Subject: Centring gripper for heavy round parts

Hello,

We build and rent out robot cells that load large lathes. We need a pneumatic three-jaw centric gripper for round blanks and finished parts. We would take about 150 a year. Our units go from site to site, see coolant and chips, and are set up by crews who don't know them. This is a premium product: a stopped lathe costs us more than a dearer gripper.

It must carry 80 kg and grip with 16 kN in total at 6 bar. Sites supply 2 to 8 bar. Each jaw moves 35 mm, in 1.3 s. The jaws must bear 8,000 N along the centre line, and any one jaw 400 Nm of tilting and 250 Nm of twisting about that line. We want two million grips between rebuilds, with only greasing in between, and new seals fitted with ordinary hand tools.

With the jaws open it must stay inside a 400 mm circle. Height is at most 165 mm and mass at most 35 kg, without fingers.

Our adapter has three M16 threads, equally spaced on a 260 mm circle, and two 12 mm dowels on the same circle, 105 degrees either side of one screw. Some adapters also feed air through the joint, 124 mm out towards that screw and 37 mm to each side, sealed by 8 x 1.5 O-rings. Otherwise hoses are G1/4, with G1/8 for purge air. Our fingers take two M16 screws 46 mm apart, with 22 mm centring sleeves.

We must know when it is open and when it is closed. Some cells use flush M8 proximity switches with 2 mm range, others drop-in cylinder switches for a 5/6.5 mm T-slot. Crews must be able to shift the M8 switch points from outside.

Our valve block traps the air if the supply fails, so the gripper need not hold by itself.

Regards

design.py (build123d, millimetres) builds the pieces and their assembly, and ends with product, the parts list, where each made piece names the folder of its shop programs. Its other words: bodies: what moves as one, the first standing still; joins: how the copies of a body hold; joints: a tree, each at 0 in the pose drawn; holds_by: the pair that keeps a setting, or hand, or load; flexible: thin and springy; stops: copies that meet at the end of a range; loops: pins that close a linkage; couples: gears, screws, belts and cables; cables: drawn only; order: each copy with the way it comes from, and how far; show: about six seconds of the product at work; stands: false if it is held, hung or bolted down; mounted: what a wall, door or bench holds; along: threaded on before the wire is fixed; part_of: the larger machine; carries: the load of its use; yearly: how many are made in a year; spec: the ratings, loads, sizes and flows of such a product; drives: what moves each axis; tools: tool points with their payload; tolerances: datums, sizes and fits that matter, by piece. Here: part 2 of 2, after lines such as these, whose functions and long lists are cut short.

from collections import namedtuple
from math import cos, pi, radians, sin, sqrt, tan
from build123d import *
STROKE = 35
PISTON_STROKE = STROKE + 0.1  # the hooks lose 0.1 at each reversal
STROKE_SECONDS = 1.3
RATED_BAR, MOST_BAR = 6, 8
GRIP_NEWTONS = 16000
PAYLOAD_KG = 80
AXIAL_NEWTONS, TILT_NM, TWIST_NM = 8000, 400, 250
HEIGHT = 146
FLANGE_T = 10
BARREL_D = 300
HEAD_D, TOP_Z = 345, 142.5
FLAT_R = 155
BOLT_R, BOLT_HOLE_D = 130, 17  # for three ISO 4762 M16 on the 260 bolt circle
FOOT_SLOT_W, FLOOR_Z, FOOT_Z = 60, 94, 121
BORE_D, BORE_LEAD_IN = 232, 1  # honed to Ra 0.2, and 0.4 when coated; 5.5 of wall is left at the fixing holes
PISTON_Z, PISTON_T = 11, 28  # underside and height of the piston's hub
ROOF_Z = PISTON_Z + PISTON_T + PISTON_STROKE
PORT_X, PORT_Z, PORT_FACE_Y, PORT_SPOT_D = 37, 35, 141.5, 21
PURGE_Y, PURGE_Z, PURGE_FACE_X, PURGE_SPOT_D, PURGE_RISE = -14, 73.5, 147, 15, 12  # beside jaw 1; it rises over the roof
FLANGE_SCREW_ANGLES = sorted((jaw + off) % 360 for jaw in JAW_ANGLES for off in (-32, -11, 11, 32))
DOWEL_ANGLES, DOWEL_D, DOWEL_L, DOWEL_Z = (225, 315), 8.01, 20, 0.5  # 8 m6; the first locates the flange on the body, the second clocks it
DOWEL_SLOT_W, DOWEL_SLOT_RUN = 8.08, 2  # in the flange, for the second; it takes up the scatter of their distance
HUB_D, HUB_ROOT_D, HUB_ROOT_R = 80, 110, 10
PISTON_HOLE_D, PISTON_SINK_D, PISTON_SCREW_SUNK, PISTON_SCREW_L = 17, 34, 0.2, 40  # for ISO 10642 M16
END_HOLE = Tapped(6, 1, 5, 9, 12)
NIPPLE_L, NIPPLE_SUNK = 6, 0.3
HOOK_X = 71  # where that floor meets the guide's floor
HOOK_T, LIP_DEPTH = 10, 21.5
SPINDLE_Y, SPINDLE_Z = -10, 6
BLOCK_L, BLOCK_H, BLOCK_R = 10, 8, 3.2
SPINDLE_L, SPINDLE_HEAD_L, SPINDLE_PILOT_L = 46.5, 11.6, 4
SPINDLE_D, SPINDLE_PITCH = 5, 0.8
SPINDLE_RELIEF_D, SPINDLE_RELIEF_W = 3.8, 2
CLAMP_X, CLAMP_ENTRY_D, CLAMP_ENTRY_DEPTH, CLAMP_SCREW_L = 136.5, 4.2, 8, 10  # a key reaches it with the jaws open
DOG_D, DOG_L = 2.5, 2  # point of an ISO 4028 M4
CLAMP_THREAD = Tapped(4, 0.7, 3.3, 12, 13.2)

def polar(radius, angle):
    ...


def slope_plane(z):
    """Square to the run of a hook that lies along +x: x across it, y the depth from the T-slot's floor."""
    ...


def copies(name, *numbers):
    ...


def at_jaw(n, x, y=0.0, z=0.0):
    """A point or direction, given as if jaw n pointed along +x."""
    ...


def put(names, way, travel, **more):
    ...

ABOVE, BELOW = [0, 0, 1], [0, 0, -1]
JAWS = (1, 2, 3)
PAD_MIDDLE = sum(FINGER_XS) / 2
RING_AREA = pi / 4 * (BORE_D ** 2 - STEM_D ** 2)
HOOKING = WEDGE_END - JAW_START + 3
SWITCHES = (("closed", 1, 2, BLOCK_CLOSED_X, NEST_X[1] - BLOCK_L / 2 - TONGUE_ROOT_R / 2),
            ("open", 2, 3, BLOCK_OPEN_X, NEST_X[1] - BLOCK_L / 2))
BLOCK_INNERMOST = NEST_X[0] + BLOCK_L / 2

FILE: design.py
DOWEL_HOLE_AT, DOWEL_SLOT_AT = (Vector(*polar(BOLT_R, angle), FLANGE_T / 2) for angle in DOWEL_ANGLES)
DOWEL_SLOT_FLANKS = [list(DOWEL_SLOT_AT + Vector(0, side * DOWEL_SLOT_W / 2)) for side in (1, -1)]

product = {
    "name": "Pneumatic three-jaw centric gripper",
    "yearly": 150,
    "pieces": {
        "Body": {"folder": "body", "material": "aluminium 7075-T6", "finish": "#2a2b31 anodised aluminium"},
        "Flange": {"folder": "flange", "material": "aluminium 7075-T6", "finish": "#2a2b31 anodised aluminium"},
        "Gasket": {"folder": "gasket", "material": "rubber NBR", "finish": "black rubber"},
        "Cover": {"folder": "cover", "material": "stainless steel 304", "finish": "brushed stainless steel"},
        "Piston": {"folder": "piston", "material": "aluminium 7075-T6", "finish": "anodised aluminium"},
        "Wedge": {"folder": "wedge", "material": "case-hardening steel 16MnCr5", "finish": "steel"},
        "Base jaw": {"folder": "jaw", "material": "case-hardening steel 16MnCr5", "finish": "ground steel"},
        **{f"Switch block {name}": {
            "folder": f"{name}_block", "material": "free-cutting steel 11SMnPb30", "finish": "steel",
            "threads": [{"male": False, "d": SPINDLE_D, "pitch": SPINDLE_PITCH,
                         "from": [-BLOCK_L / 2, SPINDLE_Y, BLOCK_H / 2], "to": [BLOCK_L / 2, SPINDLE_Y, BLOCK_H / 2]}]}
           for name, *_ in SWITCHES},
        "Adjusting spindle": {
            "folder": "spindle", "material": "alloy steel 42CrMo4", "finish": "blackened steel",
            "threads": [{"male": True, "d": SPINDLE_D, "pitch": SPINDLE_PITCH,
                         "from": [0, 0, -SPINDLE_HEAD_L - SPINDLE_RELIEF_W], "to": [0, 0, SPINDLE_PILOT_L - SPINDLE_L]}]},
        "Sensor holder": {"folder": "holder", "material": "aluminium 6061-T6", "finish": "#2a2b31 anodised aluminium"},
        "Wiper": {"folder": "wiper", "material": "acetal (POM)", "finish": "black plastic"},
        "Clamping screw": {"bought": "dog-point set screw M4 x 10, ISO 4028", "material": "steel", "finish": "blackened steel",
                           "grams": 0.7,
                           "threads": [{"male": True, "d": CLAMP_THREAD.d, "pitch": CLAMP_THREAD.pitch,
                                        "from": [0, 0, 0], "to": [0, 0, DOG_L - CLAMP_SCREW_L]}]},
        "Holder screw": {"bought": "ISO4762 M4x16"},
        "Wiper screw": {"bought": "ISO4762 M6x12"},
        "Grease nipple": {"bought": "flush funnel grease nipple M6 with slot, funnel to DIN 3405", "material": "steel",
                          "finish": "zinc steel", "grams": 1,
                          "threads": [{"male": True, "d": END_HOLE.d, "pitch": END_HOLE.pitch, "from": [0, 0, 0], "to": [0, 0, -NIPPLE_L]}]},
        "Piston screw": {"bought": "countersunk socket screw M16 x 40, ISO 10642, class 10.9", "material": "steel",
                         "finish": "blackened steel", "grams": 76,
                         "threads": [{"male": True, "d": 16, "pitch": 2, "from": [0, 0, -8.8], "to": [0, 0, -PISTON_SCREW_L]}]},
        "Piston pin": {"bought": "ISO2338 4x10"},
        "Magnet": {"bought": "MAGNET 20x10"},
        # O-rings and gasket are drawn unsqueezed
        "Piston seal": {"bought": "ORING 223x5", "material": "rubber NBR"},
        "Guide ring": {"bought": "slit PTFE piston guide ring 232 x 4 x 1.5", "material": "PTFE", "finish": "brown plastic",
                       "grams": 12, "flexible": True},
        "Stem guide ring": {"bought": "slit POM rod guide ring 50 x 5.6 x 1.5", "material": "acetal (POM)", "finish": "black plastic",
                            "grams": 2, "flexible": True},
        "Stem seal": {"bought": "ORING 49x3.5", "material": "rubber NBR"},
        "Face seal": {"bought": "ORING 24x2.5", "material": "rubber NBR"},
        "Flange screw": {"bought": "ISO10642 M10x30"},
        "Pull dowel": {"bought": "pull dowel pin 8 x 20, DIN 7979, hardened", "material": "steel", "finish": "steel", "grams": 7},
        "Cover screw": {"bought": "ISO10642 M4x12", "finish": "stainless steel"},
        "Base port screw": {"bought": "ISO4026 M6x6"},
        "Passage screw": {"bought": "ISO4026 M6x6"},
        "Protective plug": {"bought": "push-in protective plug for G1/8", "material": "LDPE", "finish": "black plastic", "grams": 0.3},
    },
    "bodies": {
        "frame": ["Body-1"],
        "piston": ["Piston-1", "Wedge-1", "Piston screw-1", "Piston pin-1", "Piston seal-1", "Guide ring-1", "Face seal-1",
                   *copies("Magnet", 1, 2)],
        "jaw 1": ["Base jaw-1", "Grease nipple-1", "Wiper-1", *copies("Wiper screw", 1, 2)],
        "jaw 2": ["Base jaw-2", "Grease nipple-2", "Clamping screw-1", "Wiper-2", *copies("Wiper screw", 3, 4)],
        "jaw 3": ["Base jaw-3", "Grease nipple-3", "Clamping screw-2", "Wiper-3", *copies("Wiper screw", 5, 6)],
        **{f"{name} spindle": [f"Adjusting spindle-{k}"] for name, k, *_ in SWITCHES},
        **{f"{name} block": [f"Switch block {name}-1"] for name, *_ in SWITCHES},
    },
    "joins": [
        ["Piston pin-1", "Wedge-1", "press"],
        *[[magnet, "Piston-1", "glue"] for magnet in copies("Magnet", 1, 2)],
        *[[dowel, "Body-1", "press"] for dowel in copies("Pull dowel", 1, 2)],
        ["Protective plug-1", "Body-1", "press"],  # its soft shank wedges on the crests of the thread
    ],
    "joints": [
        {"name": "piston", "type": "slide", "on": "frame", "moves": "piston", "at": [0, 0, ROOF_Z], "axis": ABOVE, "range": [0, PISTON_STROKE]},
        *[{"name": f"jaw {n}", "type": "slide", "on": "frame", "moves": f"jaw {n}", "at": at_jaw(n, PAD_MIDDLE, 0, FOOT_Z),
           "axis": at_jaw(n, 1), "range": [0, PISTON_STROKE]} for n in JAWS],
        *[{"name": f"{name} spindle", "type": "hinge", "on": f"jaw {n}", "moves": f"{name} spindle",
           "at": at_jaw(n, CLAMP_X, SPINDLE_Y, FLOOR_Z + SPINDLE_Z), "axis": at_jaw(n, -1),
           "range": [round((end - x) * 360 / SPINDLE_PITCH) for end in (BLOCK_INNERMOST, outermost)],
           "holds_by": [f"Clamping screw-{k}", f"Adjusting spindle-{k}"]} for name, k, n, x, outermost in SWITCHES],
        *[{"name": f"{name} block", "type": "slide", "on": f"jaw {n}", "moves": f"{name} block",
           "at": at_jaw(n, x, SPINDLE_Y, FLOOR_Z + SPINDLE_Z), "axis": at_jaw(n, 1),
           "range": [BLOCK_INNERMOST - x, outermost - x]} for name, k, n, x, outermost in SWITCHES],
    ],
    "stops": [{"joint": "piston", "at": 0, "between": ["Piston-1", "Flange-1"]},
              {"joint": "piston", "at": PISTON_STROKE, "between": ["Piston-1", "Body-1"]}],
    "loops": [{"type": "slot", "between": [f"jaw {n}", "piston"],
               "at": at_jaw(n, HOOK_X - HOOK_T - HOOK_T / sqrt(2), 0, FLOOR_Z + HOOK_T), "axis": at_jaw(n, 0, 1),
               "along": at_jaw(n, *slope_plane(0).z_dir)} for n in JAWS],
    "couples": [{"follows": f"{name} block", "drive": f"{name} spindle", "ratio": SPINDLE_PITCH / 360,
                 "between": [f"Switch block {name}-1", f"Adjusting spindle-{k}"]} for name, k, *_ in SWITCHES],
    "drives": [{"joint": "piston", "by": ["Body-1", "Piston-1"], "rated": round(RING_AREA * RATED_BAR / 10, -2),
                "peak": round(RING_AREA * MOST_BAR / 10, -2), "speed": round(STROKE / STROKE_SECONDS), "brake": False}],
    "tools": [{"on": "Base jaw-1", "at": at_jaw(1, PAD_MIDDLE, 0, HEIGHT), "payload_kg": PAYLOAD_KG}],
    # Supply: air at 2 to 8 bar from the robot's 5/2 valve, to ports A and B; the stop circuit acts on that valve.
    # The pressure sensor that comes with the gripper sits in the line to port B, outside this model.
    # The gripper has no rail, board or cable. The user's flush M8 switches (24 V PNP, 2 mm range) go in the holders, their
    # leads in the grooves, and magnetic switches (24 V PNP) in the T-slots. The jaws pinch with their full force: the gripper
    # works inside the cell's guard.
    "cables": [],
    "order": [
        {"put": ["Body-1"]},
        put(["Stem seal-1"], BELOW, 80),
        put(["Stem guide ring-1"], ABOVE, 80),
        put(["Passage screw-1"], [0, 1, 0], 30),
        put(["Base jaw-1"], at_jaw(1, 1), 160),
        *[step for name, k, n, *_ in SWITCHES for step in (
            {"group": f"jaw {n}", "steps": [
                {"put": [f"Base jaw-{n}"]},
                put([f"Switch block {name}-1"], BELOW, 20),
                put([f"Adjusting spindle-{k}"], at_jaw(n, 1), 60),
                put([f"Clamping screw-{k}"], at_jaw(n, 0, -1), 30)]},
            put([f"@jaw {n}"], at_jaw(n, 1), 160))],
        {"group": "wedge", "steps": [
            {"put": ["Wedge-1"]},
            put(["Piston pin-1"], BELOW, 20)]},
        put(["@wedge"], ABOVE, 130, aside={
            **{f"Base jaw-{n}": at_jaw(n, HOOKING) for n in JAWS},
            **{copy: at_jaw(n, HOOKING) for name, k, n, *_ in SWITCHES
               for copy in (f"Switch block {name}-1", f"Adjusting spindle-{k}", f"Clamping screw-{k}")}}),
        put(["Face seal-1"], BELOW, 40),
        {"group": "piston", "steps": [
            {"put": ["Piston-1"]},
            put(copies("Magnet", 1, 2), ABOVE, 20),
            put(["Piston seal-1"], BELOW, 30),
            put(["Guide ring-1"], ABOVE, 20)]},
        put(["@piston"], BELOW, 40),
        put(["Piston screw-1"], BELOW, 60),
        put(["Gasket-1"], BELOW, 20),
        {"group": "flange", "steps": [
            {"put": ["Flange-1"]},
            put(copies("Base port screw", 1, 2), BELOW, 20)]},
        put(["@flange"], BELOW, 30),
        put(copies("Pull dowel", 1, 2), BELOW, 30),
        put(copies("Flange screw", *range(1, len(FLANGE_SCREW_ANGLES) + 1)), BELOW, 40),
        put(["Cover-1"], ABOVE, 20),
        put(copies("Cover screw", 1, 2, 3), ABOVE, 20),
        *[step for _, k, n, *_ in SWITCHES for step in (
            put([f"Sensor holder-{k}"], at_jaw(n, 1), 50),
            put(copies("Holder screw", 2 * k - 1, 2 * k), at_jaw(n, 1), 40))],
        *[put([f"Grease nipple-{n}"], at_jaw(n, 1), 50) for n in JAWS],
        *[step for n in JAWS for step in (
            put([f"Wiper-{n}"], at_jaw(n, 1), 50),
            put(copies("Wiper screw", 2 * n - 1, 2 * n), at_jaw(n, 1), 40))],
        put(["Protective plug-1"], at_jaw(1, cos(radians(PURGE_RISE)), 0, -sin(radians(PURGE_RISE))), 40),
    ],
    # The flange is measured from what locates it: its joint face, the dowel hole and the dowel slot
    "tolerances": {
        "Flange": {"general": "ISO 2768-mK", "datums": [[0, BARREL_D / 2 - 5, FLANGE_T], list(DOWEL_HOLE_AT), DOWEL_SLOT_FLANKS[0]],
                   "features": [{"at": flank, "place": 0.03} for flank in DOWEL_SLOT_FLANKS]},
        "Body": {"general": "ISO 2768-mK", "features": [{"at": [0, 0, PORT_Z], "d": BORE_D, "size": "H6", "ra": 0.4}]},
    },
    "show": [{"move": {"piston": end}, "seconds": STROKE_SECONDS} for end in (PISTON_STROKE, 0) * 2],
    "part_of": "robot or gantry loader",
    "stands": False,
    "mounted": ["Flange-1"],  # the user's three M16 bolts clamp body and flange together to the adapter
    "carries": [{"on": copies("Base jaw", *JAWS), "newtons": AXIAL_NEWTONS}],
    "spec": {
        "size": [HEAD_D, HEAD_D / 2 + FLAT_R, HEIGHT],
        "grams": 30000,
        "mates": [["Body-1", "G1/4"], ["Body-1", "G1/8"], ["Flange-1", "PCD 260"], ["Base jaw-1", "M16"]],
        "work": [{"drive": "piston", "by": "fluid", "out": f"jaw {n}", "travel": STROKE, "newtons": round(GRIP_NEWTONS / 3),
                  "rated": round(RING_AREA * RATED_BAR / 10, -2)} for n in JAWS],
        "loads": [{"in": "Body-1", "bar": MOST_BAR},
                  *[{"on": f"Base jaw-{n}", "newtons": round(GRIP_NEWTONS / 3), "way": at_jaw(n, 1),
                     "at": at_jaw(n, PAD_MIDDLE, 0, FOOT_Z + 3000 * TILT_NM / GRIP_NEWTONS)} for n in JAWS],
                  {"on": "Base jaw-1", "newtons": round(1000 * TWIST_NM / PAD_MIDDLE), "way": at_jaw(1, 0, 1),
                   "at": at_jaw(1, PAD_MIDDLE, 0, HEIGHT)}],
        "flows": [{"of": "air", "bar": RATED_BAR, "in": [-PORT_X, PORT_FACE_Y - 2, PORT_Z], "out": [0, HUB_D / 2 + 5, PISTON_Z]},
                  {"of": "air", "bar": RATED_BAR, "in": [PORT_X, PORT_FACE_Y - 2, PORT_Z], "out": [0, BORE_D / 4, ROOF_Z - 1]}],
    },
}
